Fire brigades and disaster-relief teams carry pumps, hose, generators and stretchers by hand over the last few hundred metres, where no vehicle gets through. An equipment supplier to these services wants a four-wheeled electric cargo carrier. An operator walks near it and drives it by radio over grass, mud, rubble and forest tracks. It turns on narrow paths, gets itself out when stuck, and can be pushed away by hand when its battery is flat. Stations already own 51.2 V chargers, so the battery must match them. The carrier travels in a low load bay, which limits its height and width.

| Need | Target or limit |
|---|---|
| Yearly volume | 30 |
| Payload | 400 kg, spread out, or on 400 × 400 mm at mid-deck |
| Deck | 1,500 × 1,000 mm |
| Overall width | 1,000 mm |
| Overall height, unloaded | 570 mm |
| Own mass | 250 kg |
| Top speed | 10 km/h |
| Drive power | 6 kW |
| Battery | 51.2 V nominal |
| Running time, mixed work | 6 h |
| Slope, laden | climb 12° for 15 minutes; stay parked without power |
| Turning | on the spot, within a 2.0 m circle |
| Ground clearance | 120 mm beside the wheels, 160 mm across the middle 500 mm |
| Self-recovery | 6 kN pull from an anchor 8 m away |
| Load straps | 2 kN each, along both sides |
| Flat battery | rolls when pushed by two people |
| Weather | rain, mud, hosing down, up to 35 °C |
| Emergency stop | stops drive without relying on software |
| Parts and materials | €14,000 each in the first year, tooling included |

**Design reasoning**

## What one wheel must do

The parts add up to about 279 kg. I calculate with 677 kg laden, 0.3% less, or 1.66 kN on each wheel. With a 452 mm tyre:

- Top speed needs 10 km/h ÷ (π × 0.452 m) = 117 rpm.
- A 12° climb with 5% rolling drag needs 677 × 9.81 × 0.257 × 0.226 ÷ 4 = 96 N m.
- Parking on that slope needs 78 N m.
- Turning on the spot at a grip of 0.8, with 0.7 of it along the tyre, needs 1,660 × 0.8 × 0.7 × 0.226 = 210 N m. This sets the peak torque.

## Turning within two metres

| Layout | Result at the brief's limits |
|---|---|
| Steered front wheels | At 35° lock and 855 mm wheelbase the outer wheel runs on a 3.0 m circle: fails |
| All four wheels steered | Each tyre swings through a 468 mm circle; two leave 64 mm of the 1,000 mm width for a hull |
| Four fixed wheels, steered by skidding | Turns on the spot with no steering parts: chosen |

The axles are rigid. The tyres can therefore run about 11 mm under the side tubes, which keeps the deck at 505 mm. The front corners are cut by 176 × 210 mm. This brings the swept circle from 1.89 m to 1.80 m, where the towing shackles set it.

## Drives above the axles

A drive in line with the wheel would put a 115 mm reducer at axle height, 226 mm. Its underside is at 168 mm before any floor or gap, too close to the 160 mm limit. I put each drive 144 mm higher, inside a sealed hull 580 mm wide, and bring its power down by chain. Only an 88.9 mm axle tube then crosses below, at 181 mm.

Each wheel has a 1.5 kW motor, a 15:1 planetary reducer and a 10B chain on 14 and 25 teeth: 26.8:1 in all. Reducer, motor and brake take 262 mm of each 290 mm half-width.

| At one wheel | Needed | Available |
|---|---|---|
| Climbing | 96 N m | 4.8 × 26.8 × 0.92 = 118 N m |
| Turning on the spot | 210 N m | 13 × 26.8 × 0.92 = 320 N m |
| Parking | 78 N m | 8 × 26.8 = 214 N m, spring-applied |
| Reducer output at peak | 320 ÷ 63.3 mm = 5.1 kN; × 35.7 mm = 180 N m | 6 kN; 260 N m |
| Tilt on reducer bearings | 320 ÷ 63.3 mm × 42.6 mm = 215 N m | 400 N m |

The wheel turns on a 40 mm axle of 42CrMo4 in two 32008 X taper roller bearings. These measure only 68 mm outside, so their housing fits into the axle tube. In a laden turn, weight (201 N m), side force (210) and chain pull (54) add up at the collar; with the driving force across them (112) they make 478 N m. That is 80 MPa, or some 180 MPa with an estimated notch factor of 2.25. I expect an endurance limit of 330 to 400 MPa. Undercuts of 1.6 mm radius on both sides of the collar keep the notch that mild.

## Deck and straps

The hull, the rim of 50 × 25 × 1.5 mm tube and the wings are one weldment. Lids of 4 mm aluminium close the hull, which saves mass over steel. Five 50 × 25 × 2 mm ribs carry them. With 400 kg on 400 × 400 mm, a rib takes about 1,600 N: 134 N m on 2,370 mm³ is 56 MPa, against about 115 beside the welds. Spread out, the load puts 3 kN/m² on the wings: 14 MPa × 78 ÷ 20 between the slots = 55 MPa of 235.

Straps hook to 22 × 3 mm rails of S355. The longest is 551 mm between its posts; 2 kN at its middle gives 2,000 × 551 ÷ 8 = 138 N m, or 183 MPa with ends held rigidly. But 183 MPa × 3 mm is 549 N/mm, and the posts' 1.5 mm walls yield at 353. With ends free to turn, the rail would see 366 MPa, above its 355.

## Energy, heat and recovery

Sixteen 3.2 V, 102 Ah iron phosphate cells make 51.2 V and 5.2 kWh. Six hours allow a mean draw of 870 W.

Hosing rules out fans and louvres. The motor controllers lie on aluminium plates pressed to the floor through heat-conducting pads, and the hull sheds the heat.

A bought winch sits in its own drained bay behind the front plate. Its peak of 245 N m gives 10.9 kN on the first rope layer and 245 ÷ 0.036 = 6.8 kN on the fourth.

## Making thirty a year

Press and casting tools would load a large sum onto thirty vehicles, and the cost aim includes tooling. Nearly everything made is therefore cut flat, folded, sawn or turned, and drives, bearings and nearly all electrics are catalogue parts.

| Pieces | Material | Process and what it asks |
|---|---|---|
| Hull, deck panels, hatch, shelf, lugs | S235, 2 to 8 mm | Laser, some folded; constant thickness |
| Rim tubes, sills, posts | S235 box tube | Sawn, front and rear tubes also drilled; one side tube shape, turned over, serves both sides |
| Handles | S235 rod | Bent; one radius |
| Lashing rails | S355 tube | Sawn |
| Wheel halves | S355, 3 mm | Spun on one mandrel |
| Skid shoes | S355, 4 mm | Laser, rolled |
| Bearing housings, hubs | C45 | Turned, drilled; hubs broached |
| Axles | 42CrMo4 | Turned, milled, ground |
| Lids, battery case, heat plates | Aluminium 5052 | Laser; case sides folded, heat plates tapped |
| Lid ribs; battery end plates | Aluminium 6061 | Sawn; laser and tapped |
| Lamp brackets | Stainless 304 | Laser, folded |
| Mats; gaskets; cell insulation | EPDM; foam; PET | Laser |
| Bus bars | Copper | Laser |
| Power panel; control board | ABS; FR4 | Laser, drilled and tapped; board line |

## Cables

Power cables run high over the battery. Most signals follow the right wall and the front brake-release cable the left, through grommets in the inner bulkheads. Glands seal the wall to the winch bay. The battery's power leads end in keyed plugs; with these, its signal leads and six nuts off, the case lifts out by four eye bolts.

The stop button's two contacts lie directly in the brake supply and in the supply of the contactor and winch-relay coils. Two pull handles at the rear lift the brakes of one axle each. Switches on the brake levers hold the contactor open meanwhile.

## Assembly and service

1. Weld and coat the hull and deck.
2. Build the axle bearings on the bench and screw them in.
3. Lower each motor unit in, hang it on its tension stud, then fit chain, guard and hub.
4. Fit winch, lamps, controllers and rear fittings, then the battery and its plugs.
5. Fit wheels, lids and hatch.

The drive slides 3 mm down to fit the chain and 7 mm up to tension it. Its nut is reached through a plugged port in the lid, and its clamp screws through ports in the guard with the wheel off. A plugged 30 mm hole allows oiling with the wheel on.

## Check against the brief

| Target | Verdict |
|---|---|
| 30 a year | Met: no process needs a larger batch |
| Payload | Met at rest on lids and wings, 56 MPa in the ribs of about 115; shocks and weld fatigue must be worked out before release. The hatch over the winch takes light gear only; the buyer must say whether a spread load may leave it free |
| Deck | Missed at the cut front corners: square them, which still turns within 1.89 m, or ask the buyer to agree |
| Width | 1,000 mm as drawn, with nothing left for welding; the rim's tolerance must run to minus only |
| Height | 569 mm as drawn over the caps of the 62 mm posts; 1 mm won't cover tyre and weld tolerances, so posts, top rails and aerials must all be made lower; 75 mm posts would stand 12 mm too high |
| Own mass | Missed: about 279 kg, to be weighed. The excess nearly equals the sixteen cells' 32 kg, and I see no cheap way to save it; question to the buyer: may the carrier weigh 280 kg? |
| Speed | To be tested: 10.2 km/h at 3,200 rpm, before tyre squash; if the tyre's rolling radius is under 222 mm, the reduction must be smaller |
| Drive power | Met: 4 × 1.5 kW |
| Battery voltage | Met: 51.2 V |
| Running time | To be tested: holds up to 870 W mean draw |
| Slope | Torque met, 118 N m for 96; parking met; 15 minutes of heating to be tested |
| Turning | Met: 1.80 m |
| Clearance | Met unladen: 138 mm under the skid shoes, 181 mm in the middle; laden to be tested, as the tyres may squash by 18 mm at most |
| Recovery | Met in short pulls: 6.8 kN on a full drum at the winch's peak torque, 10 m of rope; its continuous rating is about half that, and the full 8 m take some 3 minutes, a duty its maker must confirm |
| Straps | Not shown: 183 to 366 MPa in the longest rail, of 355; it needs a further post at its middle |
| Flat battery | To be tested: brakes lift, but the reducers still drag, by a torque to be had from their maker |
| Weather | To be tested: I estimate 370 W of drive loss and 25 K of rise, near 60 °C inside on a 35 °C day, about the usual limit for such cells; a heat sum for the pack must set its current limit |
| Emergency stop | Met by wiring |
| Cost | Not costed; flat and sawn parts, one spinning mandrel and catalogue drives serve it, but a priced parts list must show the €14,000 |

Rigid axles have a price. On rough ground two diagonal wheels may carry everything: some 340 kg each. A laden turn attempted in that state takes the motors to peak torque. On rubble that won't be rare, and a failure could hurt the operator. It would load a 35 mm axle to about 460 MPa, above its endurance limit. The axles therefore measure 40 mm: 460 × (35 ÷ 40)³ = 308 MPa, for some 2 kg more in all. As 308 MPa is only 7% under the lowest limit I expect, and the notch factor is estimated, a fatigue calculation for collar and keyways must still confirm the 40 mm before release.

Tyres rated 250 kg would be overloaded in that state too. They are therefore specified for 340 kg at 10 km/h, which their maker must still confirm before release.

design.py (build123d, millimetres) builds the pieces and their assembly, and ends with product, the parts list, where each made piece names the folder of its shop programs. Its other words: bodies: what moves as one, the first standing still; joins: how the copies of a body hold; joints: a tree, each at 0 in the pose drawn; couples: gears, screws, belts and cables; followers: pushed along until they touch; rolls: how it runs on the floor; cables: drawn only; order: each copy with the way it comes from, and how far; show: about six seconds of the product at work; along: threaded on before the wire is fixed; carries: the load of its use; yearly: how many are made in a year; spec: the ratings, loads, sizes and flows of such a product; drives: what moves each axis; tools: tool points with their payload. Part 1 of 4:

FILE: design.py
"""Four-wheeled, skid-steered electric cargo carrier: 400 kg on a 1500 x 1000 deck at 10 km/h."""

import math

from build123d import *


UP = (Align.CENTER, Align.CENTER, Align.MIN)
CUT = Mode.SUBTRACT
SIDES = (-1, 1)  # right, left


def sin(a):
    return math.sin(math.radians(a))


def cos(a):
    return math.cos(math.radians(a))


def tan(a):
    return math.tan(math.radians(a))


def ring_of(d, count, start=0):
    return [(d / 2 * cos(start + k * 360 / count), d / 2 * sin(start + k * 360 / count)) for k in range(count)]


def corners_of(x, y):
    return [(a * x / 2, b * y / 2) for a in SIDES for b in SIDES]


# ---------------------------------------------------------------- sizes
THIN, SHEET, PLATE, THICK = 2, 3, 5, 8  # stock sheet
CLEAR = {3: 3.4, 4: 4.5, 5: 5.5, 6: 6.6, 8: 9, 10: 11, 12: 13}  # clearance holes
PITCH = {2: 0.4, 3: 0.5, 4: 0.7, 5: 0.8, 6: 1, 8: 1.25, 10: 1.5, 12: 1.75}

# deck rim
NOSE, TAIL, HALF_DECK, DECK_Z = 750, -750, 500, 505
HALF_HULL, CORNER_ANGLE = 290, 50
TUBE_W, TUBE_H, TUBE_WALL, TUBE_R = 25, 50, 1.5, 3
RIM_Z, RIM_UNDER = DECK_Z - TUBE_H / 2, DECK_Z - TUBE_H
RIM_Y = HALF_DECK - TUBE_W / 2
RIM_NOSE, RIM_TAIL = NOSE - TUBE_W / 2, TAIL + TUBE_W / 2
HALF_FRONT = HALF_HULL - TUBE_W / 2 * tan((90 - CORNER_ANGLE) / 2)  # on the tubes' middle line
SHOULDER_X = RIM_NOSE - (RIM_Y - HALF_FRONT) / tan(CORNER_ANGLE)
BAY_FRONT, BAY_REAR = NOSE - TUBE_W, TAIL + TUBE_W
OUTRIGGER_W, OUTRIGGER_H, OUTRIGGER_XS = 20, 40, (161, -327)
WING_IN, WING_OUT = HALF_HULL + TUBE_W, HALF_DECK - TUBE_W
GUSSET_DEPTH, GUSSET_REACH = 100, 150
SLOT_L, SLOT_W, SLOT_PITCH = 58, 20, 78
SLOT_FIRST, SLOT_GROUP, SLOT_ROWS = 522, 488, (360, 402, 444)
SEAM_GAP, CORNER_STITCHES, SIDE_STITCHES = 1, (4, 22), (10, 25)  # the deck panels' seams stand open between the welds: gaps, length of a weld

# lashing rails
POST_H, POST_LEAN, POST_SPAN, POST_FRONT = 62, 35, 320, 498  # with their caps they set the overall height
POST_FOOT = TUBE_H / cos(POST_LEAN)
POST_REAR = TAIL + POST_FOOT / 2
POSTS = [(POST_REAR, 1), (POST_REAR + POST_SPAN, -1), (POST_FRONT - POST_SPAN, 1), (POST_FRONT, -1)]  # foot, way it leans
RAIL_D, TOP_RAIL_H, LOW_RAIL_H = 22, 50, 25
RAIL_WALL = 3  # for the pull of a ratchet strap
HANDLE_D, HANDLE_SPAN, HANDLE_Y, HANDLE_R = 10, 170, 165, 15
HANDLE_KNEE, HANDLE_H, HANDLE_SLOPE = 12, 36, 37
HANDLE_SUNK, HANDLE_HOLE = TUBE_H, 10.2  # the legs are welded in both walls of the tube

# hull
BELLY_Z, RAMP = 270, 12  # the hull's underside; axle tubes and chain guards hang lower
AXLE_XS, AXLE_Z = (375, -480), 226
MIDDLE = sum(AXLE_XS) / 2
RAMP_FRONT = 300
RAMP_REAR = 2 * MIDDLE - RAMP_FRONT
REAR_X = TAIL + 30  # the rear plate stands back, so that rear tube and hull sides meet a wall before its fittings do
FLOOR_Z, INSIDE = BELLY_Z + THIN, HALF_HULL - SHEET
BULKHEAD_XS, WINCH_WALL_X = (185, 2 * MIDDLE - 185), 470
LID_HALF, LID_GAP, LID_T = 286, 4, 4
LID_Z, HATCH_Z = DECK_Z - LID_T, DECK_Z - SHEET
GASKET_T, SPACER_D, SPACER_T = 4.5, 10, 3  # the lids come down on spacers, which leave the foam squeezed by a third
SEAT_Z, SEAT_BAR, SEAT_HALF = LID_Z - SPACER_T, 40, 262  # the frame that the lids seal on
LID_END, LID_SCREW_IN, LID_SCREW_YS = 473, 10, (-275, -92, 92, 275)
CROSS_BAR = (BULKHEAD_XS[1] - 25, BULKHEAD_XS[1] + 3)  # of the lid frame
SEAT_OPENINGS = [(BAY_REAR + 25, CROSS_BAR[0]), (CROSS_BAR[1], BULKHEAD_XS[0] - SEAT_BAR / 2), (BULKHEAD_XS[0] + SEAT_BAR / 2, WINCH_WALL_X - SEAT_BAR / 2)]
RIB_XS, RIB_Z = (330, 20, -140, -400, -590), LID_Z - TUBE_W  # bearers under the lids, the first under the front one
RIB_BEARING, RIB_END_PLAY, RIB_SEAT_W = 10, 2, TUBE_H + 6  # their ends drop through notches in the frame onto folded seats
RIB_L, SIDE_TOP = 2 * (SEAT_HALF + RIB_BEARING), RIB_Z - SHEET  # the seats stand on the hull's sides
PULL_D, PULL_BORE, PULL_H, PULL_FLOOR, PULL_HOLE = 56, 50, 22, 2, 32  # closed cups under the lids' finger holes
PULLS = [(245, 0), (105, 0), (-655, 0)]  # the first in the front lid
FRONT_LID = (BULKHEAD_XS[0] + LID_GAP / 2, LID_END)
MAIN_LID = (BAY_REAR + LID_GAP, BULKHEAD_XS[0] - LID_GAP / 2)
MAT_T, MAT_HEM, MAT_SEAM = 4, 19, (0.5, 0.3)  # the seam of the pads' hem is engraved: wide, deep
HATCH = (478, BAY_FRONT - LID_GAP)
HATCH_R, HATCH_HOLE, HATCH_HOLES = 25, 22, [(x, s * 266) for x in (511, 684) for s in SIDES]
HATCH_SLOT_X, HATCH_ROWS = 520, (34, 77, 120, 186)
CUP_D, CUP_H, CUP_FLOOR = 26, 14, 3
TAB_L, TAB_W, TAB_HOLE = 40, 26, 24
LEDGE_W, LEDGE_L = 16, 480

# front face
PANEL_YS, PANEL_ZS = (-262, 95), (394, 454)
PANEL_SCREWS = [(y, z) for y in (-249, 82) for z in (404, 444)]
STOP_Y, STOP_Z, STOP_HOLE, STOP_TRAVEL = -200, 425, 22.3, 5
LUG_REAR, LUG_X, LUG_Z, LUG_R, LUG_HOLE = 700, 778, 385, 15, 15
LUG_WINDOWS = [[(712, 432), (741, 449), (755, 429)], [(719, 422), (760, 420), (770, 391)], [(710, 414), (718, 376), (760, 378)]]
LAMP_X, LAMP_Y, LAMP_Z, LAMP_D, BEZEL_SCREWS = 697, 328, 419, 42, corners_of(30, 30)
LAMP_LEAD_X, BRACKET_W, BEZEL_LOCK = 645, 26, (LAMP_D / 2 + 1, 0, 21)  # a screw in the bezel's outer side
WINCH_X, WINCH_Y, WINCH_Z, WINCH_FEET = 590, 183, 427, corners_of(76, 124)
GEAR_CASE_END, CLUTCH_END, CLUTCH_TRAVEL, CLUTCH_HOLE = -88, -94, 8, 10  # along the drum; a rod takes the free-spool pin out through the hull's left side
CLUTCH_ROD, CLUTCH_THREAD, KNOB_D, KNOB_H = 70, 12, 32, 29  # DIN 319 E32, M8
ROPE_D, ROPE_L, BARREL_D, WOUND_D = 5, 10000, 40, 77  # four layers
SHELF_Z, SHELF_XS, SHELF_YS, SOCKET_HOLE = 371, (WINCH_X - 54, NOSE - SHEET - THICK), (97, INSIDE), 26
SHELF_WINDOW, RIB_END = ((WINCH_X + 56, 722), (122, 262)), 714
WINCH_FOOT_Z, WINCH_BOLTS = SHELF_Z + THICK, [(WINCH_X + x, WINCH_Y + y) for x, y in WINCH_FEET]
BAY_DRAIN_HOLE, BAY_DRAINS = 12, [(WINCH_WALL_X + 14, s * 200) for s in SIDES]  # in the winch bay's floor
LEAD_Z, LEAD_BOLTS, LEAD_W, LEAD_H, LEAD_WINDOW = 418, 136, 166, 72, (76, 36)  # fairlead
LEAD_REACH, LEAD_CHEEK = 40, 45
LEAD_BOLT_SPOTS = [(WINCH_Y + s * LEAD_BOLTS / 2, LEAD_Z) for s in SIDES]
UPRIGHT_ROLLER_Y, CROSS_ROLLER_X, CROSS_ROLLER_Z, ROLLER_D = 41, 17, 16, 19
HOOK_X, HOOK_Z = NOSE + CROSS_ROLLER_X + ROLLER_D / 2 + 5, 397

# wheels
TRACK, TREAD_PITCHES = 874, 30
RIM_PILOT, RIM_T, RIM_DISC_R = 62.5, SHEET, 109.2  # the wheel centres on a 62 pilot
RIM_D, RIM_W, RIM_TAPER, RIM_SEAT_W = 253.2, 76, 5, 15  # ETRTO 3.00 B x 10: the bead seats, and the width between the flanges
RIM_FLANGE_H, RIM_LIP, RIM_HEEL_R, RIM_LIP_R = 14, 10, 4.5, 7.5  # its B flange, with the lip rolled outward
RIM_BENDS = (2 * RIM_T, 2 * RIM_T, RIM_HEEL_R, RIM_LIP_R - RIM_T)
RIM_HEEL, RIM_CREST = (RIM_D / 2, RIM_W / 2), RIM_D / 2 + RIM_FLANGE_H
RIM_LINE = [(RIM_PILOT / 2, RIM_T / 2), (RIM_DISC_R, RIM_T / 2),  # middle of the sheet
            *[(RIM_HEEL[0] + z * tan(RIM_TAPER) - RIM_T / 2 / cos(RIM_TAPER), RIM_HEEL[1] + z) for z in (-RIM_SEAT_W, RIM_T / 2)],
            *[(RIM_CREST - RIM_T / 2, RIM_HEEL[1] + z) for z in (RIM_T / 2, RIM_LIP)]]
RIM_BOLTS, WHEEL_BOLTS = ring_of(186, 6, 30), ring_of(98, 4)
VALVE_AT, VALVE_HOLE = 240, 9
WHEEL_TURNS = (3, 5, -17, 9)

# wheel drive, measured outward from the axle pad's face
PAD_Y, PAD_R = HALF_HULL + THICK, 84
SHOE_T, SHOE_ARC = 4, 150  # skid shoe round the foot of the chain guard
WHEEL_T = TRACK / 2 - PAD_Y
AXLE_TUBE_D, AXLE_TUBE_WALL = 88.9, 2.6
CHAIN_PITCH, CHAIN_ROLLER, CHAIN_LINKS, BIG_TEETH, SMALL_TEETH = 15.875, 10.16, 38, 25, 14  # ISO 606 10B-1
BIG_R, SMALL_R = (CHAIN_PITCH / 2 / sin(180 / n) for n in (BIG_TEETH, SMALL_TEETH))
CENTRES = 140.0
for _ in range(8):  # the distance at which the chain closes
    CHAIN_LEAN = math.degrees(math.asin((BIG_R - SMALL_R) / CENTRES))
    CENTRES = (CHAIN_LINKS - (BIG_TEETH + SMALL_TEETH) / 2 - (BIG_TEETH - SMALL_TEETH) * CHAIN_LEAN / 180) * CHAIN_PITCH / 2 / cos(CHAIN_LEAN)
CHAIN_RUN = CENTRES * cos(CHAIN_LEAN) / CHAIN_PITCH
MOTOR_Z, SLACK, TAKE_UP = AXLE_Z + CENTRES, 3, 7  # the drive slides down to fit the chain, and up for 2.3% of wear
TENSION, TENSION_MIDDLE = SLACK + TAKE_UP, (TAKE_UP - SLACK) / 2
JACK_T, JACK_BOSS, JACK_DEEP, JACK_STUD = -42, 63, 14, 50  # a stud in the gearbox's lifting thread hangs from a lug, and its nut draws the chain tight
JACK_LUG_Z, JACK_LUG_W, JACK_LUG_END = 446, 30, 13
TOOTH_W, SPROCKET_L, SPROCKET_HUB, PINION_L, PINION_HUB, PINION_KEY_L = 9.1, 45, 60, 42, 52, 40
BEARING_BORE, BEARING_D, BEARING_T, BEARING_GAP = 40, 68, 19, 78  # ISO 355 32008 X
SEAL_D, SEAL_W, COLLAR_END = 50, 8, 30  # DIN 3760 50 x 68 x 8
CHAIN_T = COLLAR_END + TOOTH_W / 2
HOUSING_D, HOUSING_BORE, HOUSING_NOSE, HOUSING_TAIL = 82, 60, 28, -118
TAIL_D = 75  # the housing centres in the pad alone; its tail stands 4.3 clear of the pipe
FLANGE_D, FLANGE_T, FLANGE_SCREWS = 124, 12, ring_of(106, 8)[1:]  # none at the top, where the hull lies behind the pad
LOCK_T = -BEARING_GAP - BEARING_T
AXLE_TAIL, AXLE_SEAT_END, AXLE_END, LOCK_THREAD, HUB_THREAD, FINE = -110, 120, 157, BEARING_BORE, 20, 1.5
LOCK_NUT_D, LOCK_NUT_H, LOCK_FACE_D, LOCK_SLOT = 58, 9, 50, (6, 2.5)  # DIN 981 KM8; its face backs the cone
LOCK_WASHER_D, LOCK_WASHER_T, LOCK_TABS, LOCK_DISH, LOCK_TAB_REACH = 62, 1.25, 13, 25, 2.5  # DIN 5406 MB8
KEY_W, KEY_H, KEY_L, KEY_DEEP, KEY_T, KEY_TURNS = 10, 8, 80, 5, 77, (0, 180)  # DIN 6885 A 10 x 8, two to an axle; narrower than usual on 40, they weaken it less
HUB_START, HUB_D, HUB_FLANGE_D, HUB_FLANGE_T = COLLAR_END + SPROCKET_L, 62, 150, 12
HUB_BOSS_D, HUB_EDGE_T, HUB_WASHER_T = 116, 6, 8  # the flange tapers outside the bolts, and backs the wheel's disc
HUB_FACE, HUB_END, HUB_SEAT, HUB_RECESS = WHEEL_T - RIM_T, 149, 122, 48  # the keyways' broach passes through the recess
CAP_GROOVE_D, CAP_GROOVE_W, CAP_REACH = HUB_RECESS + 1.4, 3, 14  # the hub cap's fingers snap in here
REDUCER_D, REDUCER_L, REDUCER_PILOT, REDUCER_RATIO, REDUCER_SHAFT = 115, 105, 60, 15, 32
REDUCER_WINDOW = REDUCER_D + 13  # in the hull's side
REDUCER_BOLTS, MOTOR_BOLTS, BRAKE_BOLTS = ring_of(100, 4), ring_of(130, 4, 45), ring_of(90, 3, 45)  # a key reaches the first four past the chain
MOTOR_D, MOTOR_L, MOTOR_FLANGE, MOTOR_FLANGE_T, MOTOR_PILOT, MOTOR_SHAFT = 108, 114, 110, 10, 95, 19
ROTOR_D, SET_SCREW_T = 62, 24
MOTOR_BOX, MOTOR_BOX_END, MOTOR_GLAND_END, MOTOR_LEADS = 82, -48, -56, {"phases": (63, 16), "hall": (76, 9)}  # terminal box; its glands by height and diameter
BRAKE_D, BRAKE_L, BRAKE_BORE = 103, 42.8, 14
LEVER_T, LEVER_R, LEVER_SWING, RELEASE_TRAVEL = 25, 100, 10, 35  # hand release: one Bowden cable draws the two levers of an axle together
LEVER_THICK, SWITCH_SIZE, SWITCH_X, PLUNGER_D, PLUNGER_TRAVEL = 4, (20, 6.4, 10.2), 72, 2, 0.9  # only a lever at rest holds its switch shut
PLUNGER_TIP = LEVER_T - LEVER_THICK / 2
SWITCH_TOP, SWITCH_HOLES = PLUNGER_TIP - 0.7, [(s * 9.5 / 2, -7.3) for s in SIDES]
SWITCH_THREADS = [[(SWITCH_X + x, SWITCH_SIZE[1] / 2 + y, SWITCH_TOP + z) for y in (0, SHEET)] for x, z in SWITCH_HOLES]
TAIL_HOLES = [(x, -y) for x, y in BRAKE_BOLTS]  # the screw heads of two facing brakes pass each other when a drive is drawn back from its pad
GUARD_R, GUARD_T, GUARD_H, GUARD_SEAM = 80, 1.5, 55, 0.4
GUARD_SEAT = 3  # what is left of the foam gasket when the cover is down on its pillars
PILLARS = [(x, s * y) for x, y in ((95, 68), (CENTRES + 48, 48)) for s in SIDES]
OIL_HOLE, OIL_X = 30, 62  # with the wheel on, the chain is seen, felt for slack and oiled here: 10 ml of SAE 30 chain oil every 25 hours
DRAIN_AT, DRAIN_THREAD, DRAIN_PITCH, DRAIN_L, DRAIN_HEAD, DRAIN_RING_T = (-70, 0), 10, 1, 8, (14, 3), 1  # DIN 908 M10 x 1, for spent oil and water
PORT_HOLE = 20  # plugged ports: a key reaches the reducer's screws with the guard shut, and a socket the tension nuts with the lids shut
KEY_PORTS = [(CENTRES + TENSION_MIDDLE + x, y) for x, y in REDUCER_BOLTS]
NUT_PORTS = [(x, s * (HALF_HULL + JACK_T)) for x in AXLE_XS for s in SIDES]

# battery and electrics
STUD_D, STUD_L, STUD_HOLE = 6, 16, 7.5
CELL_T, CELL_W, CELL_H, CELL_POLES, CELL_COUNT, POLE_H = 50, 160, 115, 110, 8, 3  # 102 Ah prismatic cell
SEPARATOR_T, ROW_GAP, LINER_T = 0.5, 12, 1
CELL_PITCH, ROW_Y = CELL_T + SEPARATOR_T, (CELL_W + ROW_GAP) / 2
STACK_L = CELL_COUNT * CELL_PITCH + SEPARATOR_T
PAD_T, PAD_SQUEEZED, END_PLATE_T = 3, 2, THICK  # the tie rods press each row with 3 kN; the pads take up swelling
PACK_L, PACK_W = STACK_L + 2 * (PAD_SQUEEZED + END_PLATE_T), 360  # the clamped cells, over their end plates
PACK_PLAY, PACK_SLOT = 2, 6  # they clear the case's sides and panel; the rear plate is screwed to holes in the tray, the front one to slots
PACK_SCREW_YS, PACK_THREAD_L, PACK_DRILL = (-135, -45, 45, 135), 11, (3.3, 14)
PACK_SCREWS = [(s * (PACK_L - END_PLATE_T) / 2, y) for s in SIDES for y in PACK_SCREW_YS]
CASE_L, CASE_W = PACK_L + 14, PACK_W + 2 * PACK_PLAY
CASE_X, CRUSH_GAP = sum(SEAT_OPENINGS[1]) / 2, 10  # the tray hangs clear of the floor, which may dent
CASE_H, CASE_FOOT, CASE_LIP, CASE_BEND = CRUSH_GAP + 132, 52, 28, 2
CASE_STUDS = [(k * 160, s * (CASE_W / 2 + 40)) for s in SIDES for k in (-1, 0, 1)]
CASE_SCREWS = [((k - 1.5) * 110, s * (CASE_W / 2 + 18)) for s in SIDES for k in range(4)]
CASE_EYES, EYE_NOTCH = corners_of(CASE_L - 44, CASE_W + 32), 20
CELL_Z = FLOOR_Z + CRUSH_GAP + THIN + LINER_T
TIE_L, TIES = 445, [(k * (ROW_Y + CELL_W / 2 + 5), CELL_Z + z) for k in (-1, 0, 1) for z in (25, 90)]
POLE_Z = CELL_Z + CELL_H + POLE_H
BAR_W, BAR_SLOT, STRIP_W, STRIP_T, STRIP_Y = 22, 2, 12, 20, ROW_Y + CELL_W / 2 - 7
POWER_Z = FLOOR_Z + CASE_H + THICK  # top of the power panel
POLE_X, POLE_Y = -(CELL_COUNT - 1) * CELL_PITCH / 2, ROW_Y - CELL_POLES / 2
LUG_BARREL, LUG_SLEEVE = (-16, POWER_Z - POLE_Z), 15
PAIR, ISOLATOR_Y = 7, 106  # half the pitch of two cores
FUSE_AT, BMS_AT, CONTACTOR_AT, BLOCK_AT, OUTLET_AT = (-85, POLE_Y), (-60, -POLE_Y - 35), (10, ISOLATOR_Y + PAIR - 20), (120, 0), (-125, ISOLATOR_Y)  # from the panel's middle
FUSE_HOLES, BMS_HOLES, OUTLET_HOLES = [(-50, 0), (50, 0)], corners_of(140, 104), [(0, -29), (0, 29)]
CONTACTOR_HOLES, BLOCK_HOLES = [(-30, -38), (-30, 38)], corners_of(50, 206)
BALANCE_AT = (POLE_X + 2.5 * CELL_PITCH, -ROW_Y - CELL_POLES / 2)
UNIT_H, POST_D, POST_TOP, COVER_H, HEAVY_H, LIGHT_H = 30, 13, 45, 48, 38, 16  # cables lie on two levels over the panel
HEAVY_Z, LIGHT_Z = POWER_Z + HEAVY_H, POWER_Z + LIGHT_H
POWER_PLUG, BATTERY_PLUG, PHASE_PLUG, PLUG_NOSE = (30, 16, 26), (34, 18, 36), (22, 22, 32), 10  # wide, thick, long
HEAT_L, HEAT_W, HEAT_OFF, HEAT_STUDS = 92, 516, 295, corners_of(44, 152) + corners_of(44, 496)  # studs at both ends of each controller
HEAT_PAD_T, HEAT_PAD_SQUEEZED = 1, 0.8
DRIVER_Y, DRIVER_HOLES, DRIVER_H, CENTRE_HOLES = 165, corners_of(70, 136), 46, corners_of(60, 110)
WAY_Z, SIGNAL_Y, SIDE_WAY_Y = HEAVY_Z, -250, 215  # the looms pass beside the battery, and inside the tension studs
WAY_YS, WAY_HOLE = (SIGNAL_Y, -DRIVER_Y, 0, ISOLATOR_Y, DRIVER_Y, -SIGNAL_Y), 40
GLAND_YS, FITTING_HOLE = (-SIDE_WAY_Y, -180, 10, 42, SIDE_WAY_Y), 16.3
CONTROL_X, CONTROL_Y, CONTROL_L, CONTROL_W, CONTROL_STUDS = -630, -75, 140, 340, corners_of(116, 316)
BOARD_L, BOARD_W, BOARD_T, BOARD_Y, BOARD_LIFT = 90, 130, 1.6, -80, 10
BOARD_HOLES = [(s * (BOARD_L / 2 - 5), k * (BOARD_W / 2 - 5)) for s in SIDES for k in (-1, 0, 1)]
BOARD_PLUGS = {"supply": (28, 54), "bus": (28, 34), "stop": (28, 10), "contactor": (28, -14), "winch": (28, -32), "lamp": (28, -50),
               "radio": (-36, 34), "imu": (-36, 16), **{f"release {k + 1}": (38.5, -42 + 10 * k) for k in range(4)}}
RADIO_Y, RADIO_HOLES, IMU_AT, IMU_HOLES = 70, [(0, -46), (0, 46)], (0, 145), [(-26, 0), (26, 0)]
REAR_Z, BIG_FITTING_HOLE = 410, 20.3
WASHER_T, WASHER_SQUEEZED = 1.5, 1.25  # rubber, under every fitting in the hull's walls
CHARGE_Y, REAR_CAMERA_Y, RELEASE_YS, VENT_Y = -70, 0, (245, 172), -235
RELEASE_DEEP, RELEASE_GRIP, RELEASE_BAR = 60, 23, (10, 56)
AERIAL_Y, AERIAL_H, AERIAL_LEAD = 360, 62, (-680, 425)  # two aerials stand on the rear tube, above the deck and no higher than the posts
AERIAL_THREAD, AERIAL_BUSH, AERIAL_HOLE = 12, 60, 12.2


def belly(x):
    """Height of the hull's underside."""
    return BELLY_Z + tan(RAMP) * max(x - RAMP_FRONT, RAMP_REAR - x, 0)


def floor_top(x):
    return belly(x) + (THIN if RAMP_REAR <= x <= RAMP_FRONT else THIN / cos(RAMP))


def corner_inside(y):
    """Where the corner tube's inner face crosses a line y from the middle."""
    return BAY_FRONT - (y - HALF_HULL + TUBE_W * tan((90 - CORNER_ANGLE) / 2)) / tan(CORNER_ANGLE)


HEAT_PLATES = [Pos(MIDDLE, 0, FLOOR_Z) * Rot(0, 0, turn) * Pos(HEAT_OFF, 0, 0) for turn in (0, 180)]
CONTROL = Pos(CONTROL_X, CONTROL_Y, floor_top(CONTROL_X)) * Rot(0, RAMP, 0)
CASE = Pos(CASE_X, 0, FLOOR_Z)
STUDS = [place * Pos(*at) for place, spots in zip([*HEAT_PLATES, CONTROL, CASE], (HEAT_STUDS, HEAT_STUDS, CONTROL_STUDS, CASE_STUDS)) for at in spots]


def lid_screws(ends, between):
    first, last = ends[0] + LID_SCREW_IN, ends[1] - LID_SCREW_IN
    along = [first + (last - first) * (k + 1) / (between + 1) for k in range(between)]
    return [(x, y) for x in (first, last) for y in LID_SCREW_YS] + [(x, s * LID_SCREW_YS[-1]) for x in along for s in SIDES]


FRONT_LID_SCREWS, MAIN_LID_SCREWS = lid_screws(FRONT_LID, 2), lid_screws(MAIN_LID, 3) + [(sum(CROSS_BAR) / 2, y) for y in LID_SCREW_YS[1:3]]
LID_SCREWS = FRONT_LID_SCREWS + MAIN_LID_SCREWS
HEAT_HOLES = [(x, y + s * DRIVER_Y) for s in SIDES for x, y in DRIVER_HOLES] + CENTRE_HOLES
POWER_UNITS = ((FUSE_AT, FUSE_HOLES), (BMS_AT, BMS_HOLES), (CONTACTOR_AT, CONTACTOR_HOLES), (BLOCK_AT, BLOCK_HOLES), (OUTLET_AT, OUTLET_HOLES))
POWER_HOLES = [(at[0] + x, at[1] + y) for at, holes in POWER_UNITS for x, y in holes]
PILLAR_HOLES = [(x, BOARD_Y + y) for x, y in BOARD_HOLES]
UNIT_HOLES = [(x, RADIO_Y + y) for x, y in RADIO_HOLES] + [(IMU_AT[0] + x, IMU_AT[1] + y) for x, y in IMU_HOLES]

# sawn tubes: length on the middle line, mitre at the start, mitre at the end
SIDE_TUBE = (SHOULDER_X - RIM_TAIL, 45, -CORNER_ANGLE / 2)
CORNER_TUBE = ((RIM_Y - HALF_FRONT) / sin(CORNER_ANGLE), CORNER_ANGLE / 2, (CORNER_ANGLE - 90) / 2)
FRONT_TUBE = (2 * HALF_FRONT, (90 - CORNER_ANGLE) / 2, (CORNER_ANGLE - 90) / 2)
REAR_TUBE = (2 * RIM_Y, 45, -45)
SILL = (corner_inside(HALF_HULL + TUBE_W / 2) - BAY_REAR, 0, 90 - CORNER_ANGLE)
OUTRIGGER = (WING_OUT - WING_IN, 0, 0)
LID_RIB = (RIB_L, 0, 0)
POST = (POST_H / cos(POST_LEAN), POST_LEAN, POST_LEAN)
TOP_RAIL = (POST_SPAN - POST_FOOT - 2 * TOP_RAIL_H * tan(POST_LEAN), POST_LEAN, -POST_LEAN)
LOW_RAIL = (POSTS[2][0] - POSTS[1][0] - POST_FOOT + 2 * LOW_RAIL_H * tan(POST_LEAN), -POST_LEAN, POST_LEAN)
HANDLE_FEET = [HALF_FRONT + s * HANDLE_Y + e * HANDLE_SPAN / 2 for s in SIDES for e in SIDES]
AERIAL_FEET = [(RIM_Y + s * AERIAL_Y, 0) for s in SIDES]

# folded pieces: the middle of the sheet, seen along the bends
FLOOR_LINE = [(x, belly(x) + THIN / 2) for x in (REAR_X, RAMP_REAR, RAMP_FRONT, NOSE)]
FLOOR_BEND = 3
BRACKET_LINE = [(-12, -SHEET / 2), (LAMP_D / 2 + 1 + SHEET / 2, -SHEET / 2), (LAMP_D / 2 + 1 + SHEET / 2, LAMP_Z - RIM_UNDER + THICK - 12)]
RIB_SEAT_LINE = [(s * (RIB_SEAT_W + SHEET) / 2, z) for s in SIDES for z in (-SHEET / 2, SEAT_Z - PLATE - RIB_Z)[::s]]
CASE_SIDE_LINE = [(CASE_FOOT, THIN / 2), (THIN / 2, THIN / 2), (THIN / 2, CASE_H - THIN / 2), (CASE_LIP, CASE_H - THIN / 2)]


# ---------------------------------------------------------------- shared features
def sawn(cut, w, h=None, wall=TUBE_WALL):
    """A mitred length of box tube along x, or of round tube if it has no height."""
    length, start, end = cut
    with BuildPart() as tube:
        with BuildSketch(Plane.YZ.offset(-w)):
            if h:
                RectangleRounded(w, h, TUBE_R)
                RectangleRounded(w - 2 * wall, h - 2 * wall, TUBE_R - wall, mode=CUT)
            else:
                Circle(w / 2)
                Circle(w / 2 - wall, mode=CUT)
        extrude(amount=length + 2 * w)
        split(bisect_by=Plane((0, 0, 0), z_dir=(cos(start), -sin(start), 0)))
        split(bisect_by=Plane((length, 0, 0), z_dir=(-cos(end), sin(end), 0)))
    return tube.part


def folded(line, thickness, radii):
    """The section of a folded sheet round its middle line, with the inner radius of each bend."""
    with BuildSketch() as section:
        with BuildLine():
            FilletPolyline(*line, radius=[radius + thickness / 2 for radius in radii])
            offset(amount=thickness / 2)
        make_face()
        for end, before in ((line[0], line[1]), (line[-1], line[-2])):
            way = math.degrees(math.atan2(end[1] - before[1], end[0] - before[0]))
            with Locations(Location((*end, 0), way)):
                Rectangle(thickness, 2 * thickness, align=(Align.MIN, Align.CENTER), mode=CUT)
    return section.sketch


def turned(*profile):
    """A solid of revolution about z through (radius, z) corners."""
    with BuildPart() as part:
        with BuildSketch(Plane.XZ):
            Polygon(*profile, align=None)
        revolve(axis=Axis.Z)
    return part.part


def holes(places, d):
    """Round holes in the open sketch."""
    with Locations(*places):
        Circle(d / 2, mode=CUT)


def span(xs, ys, radius=0, mode=Mode.ADD):
    """A rectangle between two pairs of limits in the open sketch."""
    with Locations((sum(xs) / 2, sum(ys) / 2)):
        if radius:
            RectangleRounded(xs[1] - xs[0], ys[1] - ys[0], radius, mode=mode)
        else:
            Rectangle(xs[1] - xs[0], ys[1] - ys[0], mode=mode)


def block(xs, ys, zs, mode=Mode.ADD):
    """A box between three pairs of limits in the open part."""
    with Locations((sum(xs) / 2, sum(ys) / 2, sum(zs) / 2)):
        Box(xs[1] - xs[0], ys[1] - ys[0], zs[1] - zs[0], mode=mode)


def pins(places, d, zs, mode=Mode.ADD):
    """Upright cylinders between two heights in the open part."""
    with Locations(*[(x, y, zs[0]) for x, y in places]):
        Cylinder(d / 2, zs[1] - zs[0], align=UP, mode=mode)


def disc(d, zs, mode=Mode.ADD):
    pins([(0, 0)], d, zs, mode)


# ---------------------------------------------------------------- deck
def make_side_tube():
    return sawn(SIDE_TUBE, TUBE_W, TUBE_H)


def make_corner_tube():
    return sawn(CORNER_TUBE, TUBE_W, TUBE_H)


def make_front_tube():
    with BuildPart() as tube:
        add(sawn(FRONT_TUBE, TUBE_W, TUBE_H))
        pins([(x, 0) for x in HANDLE_FEET], HANDLE_HOLE, (-TUBE_H, TUBE_H), CUT)
    return tube.part


def make_rear_tube():
    with BuildPart() as tube:
        add(sawn(REAR_TUBE, TUBE_W, TUBE_H))
        pins(AERIAL_FEET, AERIAL_HOLE, (-TUBE_H, TUBE_H), CUT)
    return tube.part


def make_sill():
    return sawn(SILL, TUBE_W, TUBE_H)


def make_outrigger():
    return sawn(OUTRIGGER, OUTRIGGER_W, OUTRIGGER_H)


def make_gusset():
    step = TUBE_H - OUTRIGGER_H - THIN  # up from the sill to the outrigger
    with BuildPart() as gusset:
        with BuildSketch():
            Polygon((0, 0), (0, -GUSSET_DEPTH), (12, -GUSSET_DEPTH), (GUSSET_REACH, 0), (GUSSET_REACH, step), (TUBE_W, step), (TUBE_W, 0), align=None)
        extrude(amount=THIN)
    return gusset.part


def make_deck_panel():
    corners = [Vector(BAY_REAR, WING_IN), Vector(corner_inside(WING_IN), WING_IN), Vector(corner_inside(WING_OUT), WING_OUT), Vector(BAY_REAR, WING_OUT)]
    with BuildPart() as panel:
        with BuildSketch():
            Polygon(*corners, align=None)
            with Locations(*[(SLOT_FIRST - g * SLOT_GROUP - k * SLOT_PITCH, y) for g in range(3) for k in range(4) for y in SLOT_ROWS]):
                SlotOverall(SLOT_L, SLOT_W, mode=CUT)
            for start, end, (count, weld) in zip(corners, corners[1:], (SIDE_STITCHES, CORNER_STITCHES, SIDE_STITCHES)):
                edge = end - start
                with Locations(Location((start + end) / 2, math.degrees(math.atan2(edge.Y, edge.X)))):
                    with GridLocations((edge.length - weld) / count, 0, count, 1):
                        Rectangle((edge.length - weld) / count - weld, 2 * SEAM_GAP, mode=CUT)
        extrude(amount=THIN)
    return panel.part


def make_post():
    return sawn(POST, TUBE_H, TUBE_W)


def make_post_cap():
    with BuildPart() as cap:
        with BuildSketch():
            RectangleRounded(POST_FOOT, TUBE_W, TUBE_R)
        extrude(amount=THIN)
    return cap.part


def make_top_rail():
    return sawn(TOP_RAIL, RAIL_D, wall=RAIL_WALL)


def make_low_rail():
    return sawn(LOW_RAIL, RAIL_D, wall=RAIL_WALL)


def handle_line():
    foot, top = HANDLE_SPAN / 2, HANDLE_SPAN / 2 - (HANDLE_H - HANDLE_KNEE) / tan(HANDLE_SLOPE)
    return [(-foot, -HANDLE_SUNK), (-foot, HANDLE_KNEE), (-top, HANDLE_H), (top, HANDLE_H), (foot, HANDLE_KNEE), (foot, -HANDLE_SUNK)]


def make_handle():
    with BuildPart() as handle:
        with BuildLine() as path:
            FilletPolyline(*handle_line(), radius=HANDLE_R)
        with BuildSketch(Plane((*handle_line()[0], 0), z_dir=(0, 1, 0))):
            Circle(HANDLE_D / 2)
        sweep(path=path.wire())
    return handle.part


# ---------------------------------------------------------------- hull
def make_floor():
    with BuildPart() as floor:
        with BuildSketch(Plane.XZ):
            add(folded(FLOOR_LINE, THIN, 2 * [FLOOR_BEND]))
        extrude(amount=INSIDE, both=True)
        with BuildSketch(Plane((RAMP_FRONT, 0, BELLY_Z), x_dir=(cos(RAMP), 0, sin(RAMP)), z_dir=(-sin(RAMP), 0, cos(RAMP)))):
            with Locations(*[((x - RAMP_FRONT) / cos(RAMP), y) for x, y in BAY_DRAINS]):
                Circle(BAY_DRAIN_HOLE / 2)
            with Locations(*[((x - RAMP_FRONT) / cos(RAMP), y) for x, y in WINCH_BOLTS]):  # a socket reaches the winch's bolts
                Circle(SOCKET_HOLE / 2)
        extrude(amount=2 * THIN, both=True, mode=CUT)
        with Locations(*STUDS):  # for flush clinch studs
            Cylinder(STUD_D / 2, 3 * THIN, mode=CUT)
    return floor.part


def make_hull_side():
    step = corner_inside(HALF_HULL) - 2
    with BuildPart() as side:
        with BuildSketch():
            Polygon(*[(x, belly(x)) for x in (TAIL, RAMP_REAR, RAMP_FRONT, NOSE)], (NOSE, RIM_UNDER), (step, RIM_UNDER), (step, SIDE_TOP),
                    (BAY_REAR, SIDE_TOP), (BAY_REAR, RIM_UNDER), (TAIL, RIM_UNDER), align=None)
            with Locations(*[(x, MOTOR_Z + TENSION_MIDDLE) for x in AXLE_XS]):  # the reducers reach through to the axle pads
                SlotCenterToCenter(TENSION, REDUCER_WINDOW, rotation=90, mode=CUT)
            holes([(LAMP_LEAD_X, LAMP_Z), AERIAL_LEAD], FITTING_HOLE)
            holes([(WINCH_X, WINCH_Z)], CLUTCH_HOLE)  # guides the clutch rod on the left, and airs the winch bay on the right
        extrude(amount=SHEET)
    return side.part


def make_front_plate():
    with BuildPart() as plate:
        with BuildSketch():
            span((-INSIDE, INSIDE), (floor_top(NOSE), RIM_UNDER))
            span((PANEL_YS[0] + 26, PANEL_YS[1] - 26), (PANEL_ZS[0] + 9, PANEL_ZS[1] - 7), 5, CUT)  # service opening
            with Locations((WINCH_Y, LEAD_Z)):
                RectangleRounded(*LEAD_WINDOW, 6, mode=CUT)
            holes(LEAD_BOLT_SPOTS, CLEAR[10])
            holes(PANEL_SCREWS, 7)  # for M5 weld nuts
        extrude(amount=SHEET)
    return plate.part


def make_front_panel():
    with BuildPart() as panel:
        with BuildSketch():
            span(PANEL_YS, PANEL_ZS, 2)
            holes(PANEL_SCREWS, CLEAR[5])
            holes([(STOP_Y, STOP_Z)], STOP_HOLE)
        extrude(amount=THIN)
    return panel.part


def bulkhead(foot, ways, d, thickness=THIN):
    with BuildPart() as wall:
        with BuildSketch():
            span((-INSIDE, INSIDE), (foot, SIDE_TOP))
            span((-HALF_HULL, HALF_HULL), (SIDE_TOP, SEAT_Z - PLATE))
            holes(ways, d)
        extrude(amount=thickness)
    return wall.part


def make_rear_plate():
    with BuildPart() as plate:
        add(bulkhead(floor_top(REAR_X), [(y, REAR_Z) for y in (REAR_CAMERA_Y, VENT_Y, *RELEASE_YS)], FITTING_HOLE, SHEET))
        pins([(y, REAR_Z) for y in (ISOLATOR_Y, CHARGE_Y)], BIG_FITTING_HOLE, (0, SHEET), CUT)
    return plate.part


def make_battery_bulkhead():
    return bulkhead(FLOOR_Z, [(y, WAY_Z) for y in WAY_YS], WAY_HOLE)


def make_winch_bulkhead():
    return bulkhead(floor_top(WINCH_WALL_X + THIN / 2), [(y, WAY_Z) for y in GLAND_YS], FITTING_HOLE)


def lid_seat(inset, thickness, hole):
    with BuildPart() as seat:
        with BuildSketch():
            span((BAY_REAR + inset, WINCH_WALL_X + SEAT_BAR / 2), (inset - HALF_HULL, HALF_HULL - inset))
            for ends in SEAT_OPENINGS:
                span(ends, (-SEAT_HALF, SEAT_HALF), 10, CUT)
            with Locations(*[(x, 0) for x in RIB_XS]):
                RectangleRounded(RIB_SEAT_W, RIB_L + 2 * RIB_END_PLAY, 3, mode=CUT)
            holes(LID_SCREWS, hole)
        extrude(amount=thickness)
    return seat.part


def make_lid_frame():
    return lid_seat(0, PLATE, 5)


def make_lid_gasket():
    return lid_seat(2, GASKET_T, SPACER_D + 1)


def make_rib_seat():  # hangs under a notch of the lid frame and stands on the hull's side
    with BuildPart() as seat:
        with BuildSketch(Plane.XZ):
            add(folded(RIB_SEAT_LINE, SHEET, 2 * [SHEET]))
        extrude(amount=(HALF_HULL - SEAT_HALF) / 2, both=True)
    return seat.part


def lid(ends, screws, thickness, hole, port):
    with BuildPart() as cover:
        with BuildSketch():
            span(ends, (-LID_HALF, LID_HALF), 4)
            holes(screws, hole)
            for places, d in ((PULLS, PULL_HOLE), (NUT_PORTS, port)):
                holes([(x, y) for x, y in places if ends[0] < x < ends[1]], d)
        extrude(amount=thickness)
    return cover.part


def make_front_lid():
    return lid(FRONT_LID, FRONT_LID_SCREWS, LID_T, CLEAR[5], PORT_HOLE)


def make_main_lid():
    return lid(MAIN_LID, MAIN_LID_SCREWS, LID_T, CLEAR[5], PORT_HOLE)


def hem(ends):
    """The corners of a pad's seam."""
    return [(x, s * (LID_HALF - MAT_HEM)) for x, way in ((ends[0] + MAT_HEM, -1), (ends[1] - MAT_HEM, 1)) for s in SIDES[::way]]


def mat(ends, screws):
    with BuildPart() as pad:
        add(lid(ends, screws, MAT_T, 11, PORT_HOLE + 8))
        with BuildSketch(Plane.XY.offset(MAT_T)):
            seam = Polygon(*hem(ends), align=None, mode=Mode.PRIVATE)
            offset(seam, MAT_SEAM[0] / 2, kind=Kind.INTERSECTION)
            offset(seam, -MAT_SEAM[0] / 2, mode=CUT)
        extrude(amount=-MAT_SEAM[1], mode=CUT)
    return pad.part


def make_front_mat():
    return mat(FRONT_LID, FRONT_LID_SCREWS)


def make_main_mat():
    return mat(MAIN_LID, MAIN_LID_SCREWS)


def make_lid_rib():
    return sawn(LID_RIB, TUBE_H, TUBE_W, THIN)


def make_lid_cup():
    return turned((0, 0), (PULL_D / 2, 0), (PULL_D / 2, PULL_H), (PULL_BORE / 2, PULL_H), (PULL_BORE / 2, PULL_FLOOR), (0, PULL_FLOOR))


def make_hatch():
    with BuildPart() as hatch:
        with BuildSketch() as outline:
            span(HATCH, (-LID_HALF, LID_HALF))
            fillet(outline.vertices().group_by(Axis.X)[-1], HATCH_R)
            fillet(outline.vertices().group_by(Axis.X)[0], 4)
            with Locations(*[(HATCH_SLOT_X + k * SLOT_PITCH, s * y) for k in range(3) for y in HATCH_ROWS for s in SIDES]):
                SlotOverall(SLOT_L, SLOT_W, mode=CUT)
            holes(HATCH_HOLES, HATCH_HOLE)
        extrude(amount=SHEET)
    return hatch.part


def make_hatch_cup():
    hole, r = CLEAR[6] / 2, CUP_D / 2
    return turned((hole, 0), (r, 0), (r, CUP_H), (HATCH_HOLE / 2, CUP_H), (HATCH_HOLE / 2, CUP_FLOOR), (hole, CUP_FLOOR))


def make_hatch_ledge():
    with BuildPart() as ledge:
        Box(LEDGE_L, LEDGE_W, PLATE)
    return ledge.part


def make_tapped_tab():
    with BuildPart() as tab:
        with BuildSketch() as outline:
            span((-TAB_HOLE, TAB_L - TAB_HOLE), (-TAB_W / 2, TAB_W / 2))
            fillet(outline.vertices().group_by(Axis.X)[-1], 6)
            Circle(6 / 2, mode=CUT)
        extrude(amount=THICK)
    return tab.part


def make_tension_lug():
    with BuildPart() as lug:
        with BuildSketch() as outline:
            span((JACK_T + SHEET, JACK_LUG_END), (-JACK_LUG_W / 2, JACK_LUG_W / 2))
            fillet(outline.vertices().group_by(Axis.X)[-1], JACK_LUG_W / 4)
            Circle(CLEAR[8] / 2, mode=CUT)
        extrude(amount=THICK)
    return lug.part


def make_tow_lug():
    top, heel = (NOSE - 2, RIM_UNDER), (LUG_REAR, belly(LUG_REAR) + 5)
    with BuildPart() as lug:
        with BuildSketch():
            with BuildLine():
                eye = CenterArc((LUG_X, LUG_Z), LUG_R, -90, 360, mode=Mode.PRIVATE)
                upper = PointArcTangentLine(top, eye, Side.LEFT)
                lower = PointArcTangentLine(heel, eye, Side.RIGHT)
                ThreePointArc(upper @ 1, (LUG_X + LUG_R, LUG_Z), lower @ 1)
                Polyline(heel, (LUG_REAR, RIM_UNDER), top)
            make_face()
            for corners in LUG_WINDOWS:
                with BuildSketch(mode=CUT) as window:
                    Polygon(*corners, align=None)
                    fillet(window.vertices(), 3)
            holes([(LUG_X, LUG_Z)], LUG_HOLE)
        extrude(amount=THICK)
    return lug.part


def make_lamp_bracket():
    with BuildPart() as bracket:
        with BuildSketch(Plane.XZ):
            add(folded(BRACKET_LINE, SHEET, [SHEET]))
        extrude(amount=BRACKET_W / 2, both=True)
        disc(CLEAR[6], (-SHEET, 0), CUT)
        with BuildSketch(Plane.YZ.offset(BRACKET_LINE[1][0])):
            with Locations((0, BRACKET_LINE[2][1] + 12)):
                Circle(CLEAR[6] / 2)
            with Locations((0, BRACKET_LINE[2][1] + 23)):
                SlotOverall(12, 5)
        extrude(amount=SHEET, both=True, mode=CUT)
    return bracket.part


def make_winch_shelf():
    with BuildPart() as shelf:
        with BuildSketch():
            span(SHELF_XS, SHELF_YS)
            span(*SHELF_WINDOW, 15, CUT)
            holes(WINCH_BOLTS, CLEAR[8])
        extrude(amount=THICK)
    return shelf.part


def make_fairlead_backing():
    with BuildPart() as backing:
        with BuildSketch():
            span(SHELF_YS, (SHELF_Z, RIM_UNDER))
            with Locations((WINCH_Y, LEAD_Z)):
                RectangleRounded(*LEAD_WINDOW, 6, mode=CUT)
            holes(LEAD_BOLT_SPOTS, CLEAR[10])
        extrude(amount=THICK)
    return backing.part


def make_winch_rib():  # takes the rope's pull from the shelf's inner edge into floor and bulkhead
    rear, front = WINCH_WALL_X + THIN / 2, RIB_END
    with BuildPart() as rib:
        with BuildSketch():
            Polygon((rear, floor_top(rear)), (front, floor_top(front)), (front, SHELF_Z), (rear, SHELF_Z), align=None)
        extrude(amount=PLATE)
    return rib.part


# ---------------------------------------------------------------- wheel drive: x up to the motor, z outward
def make_axle_pad():
    with BuildPart() as pad:
        with BuildSketch():
            with Locations((CENTRES / 2, 0)):
                SlotCenterToCenter(CENTRES, 2 * PAD_R)
            Circle(HOUSING_D / 2 + 0.25, mode=CUT)
            with Locations((CENTRES + TENSION_MIDDLE, 0)):  # the reducer slides up to tension the chain
                SlotCenterToCenter(TENSION, REDUCER_PILOT + 0.6, mode=CUT)
                SlotCenterToCenter(TENSION + 2 * REDUCER_BOLTS[0][0], CLEAR[10], mode=CUT)
                with Locations(*REDUCER_BOLTS[1::2]):
                    SlotCenterToCenter(TENSION, CLEAR[10], mode=CUT)
            holes(FLANGE_SCREWS, 8)
            holes(PILLARS, 6)
            holes([DRAIN_AT], DRAIN_THREAD)
        extrude(amount=-THICK)
    return pad.part


SHOE_W = THICK + GUARD_H + GUARD_T

def make_skid_shoe():
    with BuildPart() as shoe:
        with BuildSketch(Plane.YZ):
            span((-PAD_R - SHOE_T, -PAD_R), (0, SHOE_W))
        revolve(axis=Axis.Z, revolution_arc=SHOE_ARC)
    return shoe.part


def make_axle_tube():
    with BuildPart() as tube:
        Cylinder(AXLE_TUBE_D / 2, 2 * HALF_HULL)
        Hole(AXLE_TUBE_D / 2 - AXLE_TUBE_WALL)
    return tube.part


# outlines of the turned pieces as (radius, z), from the inner end outward
HOUSING_OUTSIDE = [(TAIL_D / 2 - 1, HOUSING_TAIL), (TAIL_D / 2, HOUSING_TAIL + 1), (TAIL_D / 2, -THICK - 2), (HOUSING_D / 2, 1 - THICK),
                   (HOUSING_D / 2, 0), (FLANGE_D / 2 - 1, 0), (FLANGE_D / 2, 1),
                   (FLANGE_D / 2, FLANGE_T - 1), (FLANGE_D / 2 - 1, FLANGE_T), (HOUSING_D / 2, FLANGE_T), (HOUSING_D / 2, HOUSING_NOSE - 1), (HOUSING_D / 2 - 1, HOUSING_NOSE)]
CUP_SEAT = BEARING_D / 2 - 0.015  # N7
HOUSING_INSIDE = [(CUP_SEAT + 0.5, HOUSING_TAIL), (CUP_SEAT, HOUSING_TAIL + 1.5), (CUP_SEAT, -BEARING_GAP), (HOUSING_BORE / 2, -BEARING_GAP),
                  (HOUSING_BORE / 2, 0), (CUP_SEAT, 0), (CUP_SEAT, HOUSING_NOSE - 1.5), (CUP_SEAT + 0.5, HOUSING_NOSE)]
TIGHT, SLIP = BEARING_BORE / 2 + 0.01, BEARING_BORE / 2 - 0.01  # m6 under the outer cone, g6 under the one that is set, the sprocket and the hub
RELIEF_W, RELIEF_DEEP = 3, 1.15  # DIN 76 thread reliefs
# Undercuts on both sides of the collar, where the axle is bent most: DIN 509 E 1.6 x 0.3 at the sprocket;
# at the bearing, whose corners are only 1, the undercut runs on into the collar's face
UNDERCUT_R, UNDERCUT_DEEP, UNDERCUT_L, UNDERCUT_RAMP = 1.6, 0.3, 4, 15
UNDERCUTS = [[(seat, z + s * UNDERCUT_L), (seat - UNDERCUT_DEEP, z + s * (UNDERCUT_L - UNDERCUT_DEEP / tan(UNDERCUT_RAMP))), (seat - UNDERCUT_DEEP, z - s * face)]
             for seat, z, s, face in ((TIGHT, BEARING_T, -1, 0.3), (SLIP, COLLAR_END, 1, 0))]  # from the seat to the shoulder
LOCK_SHOULDER, LOCK_CREST = LOCK_T + RELIEF_W, LOCK_THREAD / 2 - 0.03  # 6g: the cones pass over the thread
AXLE_GROOVES = [(LOCK_THREAD - 2 * RELIEF_DEEP, LOCK_T), (HUB_THREAD - 2 * RELIEF_DEEP, AXLE_SEAT_END)]  # diameter, inner flank
AXLE_INNER = [(LOCK_CREST - 1.2, AXLE_TAIL), (LOCK_CREST, AXLE_TAIL + 1.2), (LOCK_CREST, LOCK_SHOULDER), (SLIP, LOCK_SHOULDER + 1), (SLIP, -2), (TIGHT, 0)]
AXLE_COLLAR = [(TIGHT + 2, BEARING_T), (SEAL_D / 2 - 1, BEARING_T), (SEAL_D / 2, BEARING_T + 1.75), (SEAL_D / 2, COLLAR_END - 0.5), (SEAL_D / 2 - 0.5, COLLAR_END)]
AXLE_OUTER = [(SLIP, AXLE_SEAT_END - 1), (SLIP - 1, AXLE_SEAT_END), (HUB_THREAD / 2, AXLE_SEAT_END), (HUB_THREAD / 2, AXLE_END - 1.2), (HUB_THREAD / 2 - 1.2, AXLE_END)]
HUB_OUTSIDE = [(HUB_D / 2 - 1, HUB_START), (HUB_D / 2, HUB_START + 1), (HUB_D / 2, HUB_FACE - HUB_FLANGE_T - 4), (HUB_D / 2 + 4, HUB_FACE - HUB_FLANGE_T),
               (HUB_BOSS_D / 2, HUB_FACE - HUB_FLANGE_T), (HUB_FLANGE_D / 2, HUB_FACE - HUB_EDGE_T), (HUB_FLANGE_D / 2, HUB_FACE - 1),
               (HUB_FLANGE_D / 2 - 1, HUB_FACE), (HUB_D / 2, HUB_FACE), (HUB_D / 2, HUB_END - 1), (HUB_D / 2 - 1, HUB_END)]
HUB_INSIDE = [(BEARING_BORE / 2 + 1, HUB_START), (BEARING_BORE / 2, HUB_START + 1), (BEARING_BORE / 2, HUB_SEAT), (HUB_RECESS / 2, HUB_SEAT),
              (HUB_RECESS / 2, HUB_END - 1), (HUB_RECESS / 2 + 0.5, HUB_END)]
KEYWAY_TOP = BEARING_BORE / 2 + 3.3
LOCK_GROOVE_W, LOCK_GROOVE_DEEP, LOCK_GROOVE = 6, 3, (AXLE_TAIL - 5, LOCK_T)  # for the tab of an MB8 washer


def make_bearing_housing():
    with BuildPart() as housing:
        add(turned(*HOUSING_OUTSIDE, *HOUSING_INSIDE[::-1]))
        pins(FLANGE_SCREWS, CLEAR[8], (0, FLANGE_T), CUT)
    return housing.part


def make_axle():
    with BuildPart() as axle:
        with BuildSketch(Plane.XZ) as section:
            Polygon((0, AXLE_TAIL), *AXLE_INNER, *UNDERCUTS[0], *AXLE_COLLAR, *UNDERCUTS[1][::-1], *AXLE_OUTER, (0, AXLE_END), align=None)
            fillet([section.vertices().sort_by_distance(corner)[0] for undercut in UNDERCUTS for corner in undercut[1:]], UNDERCUT_R)
        revolve(axis=Axis.Z)
        for d, z in AXLE_GROOVES:
            add(turned((d / 2, z), (SEAL_D, z), (SEAL_D, z + RELIEF_W), (d / 2, z + RELIEF_W)), mode=CUT)
        with BuildSketch(*[Plane.YZ.rotated((0, 0, turn)).offset(BEARING_BORE / 2 - KEY_DEEP) for turn in KEY_TURNS]):
            with Locations((0, KEY_T)):
                SlotOverall(KEY_L, KEY_W, rotation=90)
        extrude(amount=KEY_H, mode=CUT)
        with BuildSketch(Plane.YZ.offset(LOCK_THREAD / 2 - LOCK_GROOVE_DEEP)):
            with Locations((0, sum(LOCK_GROOVE) / 2)):
                SlotCenterToCenter(LOCK_GROOVE[1] - LOCK_GROOVE[0], LOCK_GROOVE_W, rotation=90)
        extrude(amount=KEY_H, mode=CUT)
    return axle.part


def make_wheel_hub():
    with BuildPart() as hub:
        add(turned(*HUB_OUTSIDE, *HUB_INSIDE[::-1]))
        disc(CAP_GROOVE_D, (HUB_END - CAP_REACH, HUB_END - CAP_REACH + CAP_GROOVE_W), CUT)
        block((-KEYWAY_TOP, KEYWAY_TOP), (-KEY_W / 2, KEY_W / 2), (HUB_START, HUB_SEAT), CUT)
        pins(WHEEL_BOLTS, 12, (HUB_START, HUB_END), CUT)
    return hub.part


def valve_seat():
    """The middle of the rim's cone, facing into the dish."""
    (r0, z0), (r1, z1) = RIM_LINE[1:3]
    return Rot(0, 0, VALVE_AT) * Plane(((r0 + r1) / 2, 0, (z0 + z1) / 2), x_dir=(0, 1, 0), z_dir=(z0 - z1, 0, r1 - r0)).location


def make_inner_rim():
    with BuildPart() as rim:
        with BuildSketch(Plane.XZ):
            add(folded(RIM_LINE, RIM_T, RIM_BENDS))
        revolve(axis=Axis.Z)
        pins(RIM_BOLTS, CLEAR[8], (0, RIM_T), CUT)
        pins(WHEEL_BOLTS, CLEAR[12], (0, RIM_T), CUT)
    return rim.part


def make_outer_rim():
    with BuildPart() as rim:
        add(make_inner_rim())
        with Locations(valve_seat()):
            Cylinder(VALVE_HOLE / 2, 2 * RIM_T, mode=CUT)
    return rim.part


def guard_ring(outer, inner, height):
    with BuildPart() as ring:
        with BuildSketch():
            with Locations((CENTRES / 2, 0)):
                SlotCenterToCenter(CENTRES, 2 * outer)
                SlotCenterToCenter(CENTRES, 2 * inner, mode=CUT)
        extrude(amount=height)
    return ring.part


def make_guard_band():
    with BuildPart() as band:
        add(guard_ring(GUARD_R, GUARD_R - GUARD_T, GUARD_H - GUARD_SEAT))
        with Locations((CENTRES / 2, GUARD_R, 0)):  # welded seam
            Box(GUARD_SEAM, 4 * GUARD_T, 2 * GUARD_H, mode=CUT)
        with BuildSketch(Plane.XZ):
            with Locations((OIL_X, CHAIN_T - GUARD_SEAT)):
                Circle(OIL_HOLE / 2)
        extrude(amount=GUARD_R, mode=CUT)
    return band.part


def make_guard_cover():  # it comes off, after the hub, only to change the chain
    with BuildPart() as cover:
        with BuildSketch():
            with Locations((CENTRES / 2, 0)):
                SlotCenterToCenter(CENTRES, 2 * GUARD_R)
            Circle(SPROCKET_HUB / 2 + 2, mode=CUT)
            holes(PILLARS, CLEAR[6])
            holes(KEY_PORTS, PORT_HOLE)
        extrude(amount=GUARD_T)
    return cover.part


def make_guard_gasket():
    return guard_ring(PAD_R - 2, GUARD_R - 5, GASKET_T)


# ---------------------------------------------------------------- battery and electrics
def under_pack(width, thickness):
    """A sheet under the cells; its slots take a block that is 3 longer or shorter."""
    with BuildPart() as sheet:
        with BuildSketch():
            Rectangle(CASE_L, width)
            holes([(x, y) for x, y in PACK_SCREWS if x < 0], CLEAR[4])
            with Locations(*[(x, y) for x, y in PACK_SCREWS if x > 0]):
                SlotCenterToCenter(PACK_SLOT, CLEAR[4], mode=CUT)
        extrude(amount=thickness)
    return sheet.part


def make_battery_tray():
    return under_pack(CASE_W, THIN)


def make_battery_side():
    with BuildPart() as side:
        with BuildSketch(Plane.XZ):
            add(folded(CASE_SIDE_LINE, THIN, 2 * [CASE_BEND]))
        extrude(amount=CASE_L / 2, both=True)
        pins([(y - CASE_W / 2, x) for x, y in CASE_STUDS if y > 0], STUD_HOLE, (0, THIN), CUT)
        pins([(y - CASE_W / 2, x) for x, y in CASE_SCREWS if y > 0], 6.4, (CASE_H - THIN, CASE_H), CUT)  # for M5 clinch nuts
        pins([(y - CASE_W / 2, x) for x, y in CASE_EYES if y > 0], CLEAR[6], (CASE_H - THIN, CASE_H), CUT)
    return side.part


def strip(length, width, thickness):
    with BuildPart() as pad:
        with BuildSketch():
            RectangleRounded(length, width, 2)
        extrude(amount=thickness)
    return pad.part


def make_cell_liner():  # insulates the cans from the tray
    return under_pack(PACK_W, LINER_T)


def make_separator():  # insulates each can from the next, and from the end plates
    return strip(CELL_W, CELL_H, SEPARATOR_T)


def make_row_liner():  # insulates the cans from the tie rods and the other row
    return strip(STACK_L, CELL_H, SEPARATOR_T)


def make_end_pad():
    return strip(CELL_W, CELL_H, PAD_T)


def make_end_plate():  # its lower edge lies flush with the cells, and is tapped for the tray's screws
    with BuildPart() as plate:
        with BuildSketch():
            span((-PACK_W / 2, PACK_W / 2), (CELL_Z, FLOOR_Z + CASE_H - PACK_PLAY), 4)
            holes(TIES, CLEAR[6])
        extrude(amount=END_PLATE_T)
        with Locations(*[Pos(y, CELL_Z, END_PLATE_T / 2) * Rot(90, 0, 0) for y in PACK_SCREW_YS]):
            CounterBoreHole(PACK_DRILL[0] / 2, 4 / 2, PACK_THREAD_L, PACK_DRILL[1])
    return plate.part
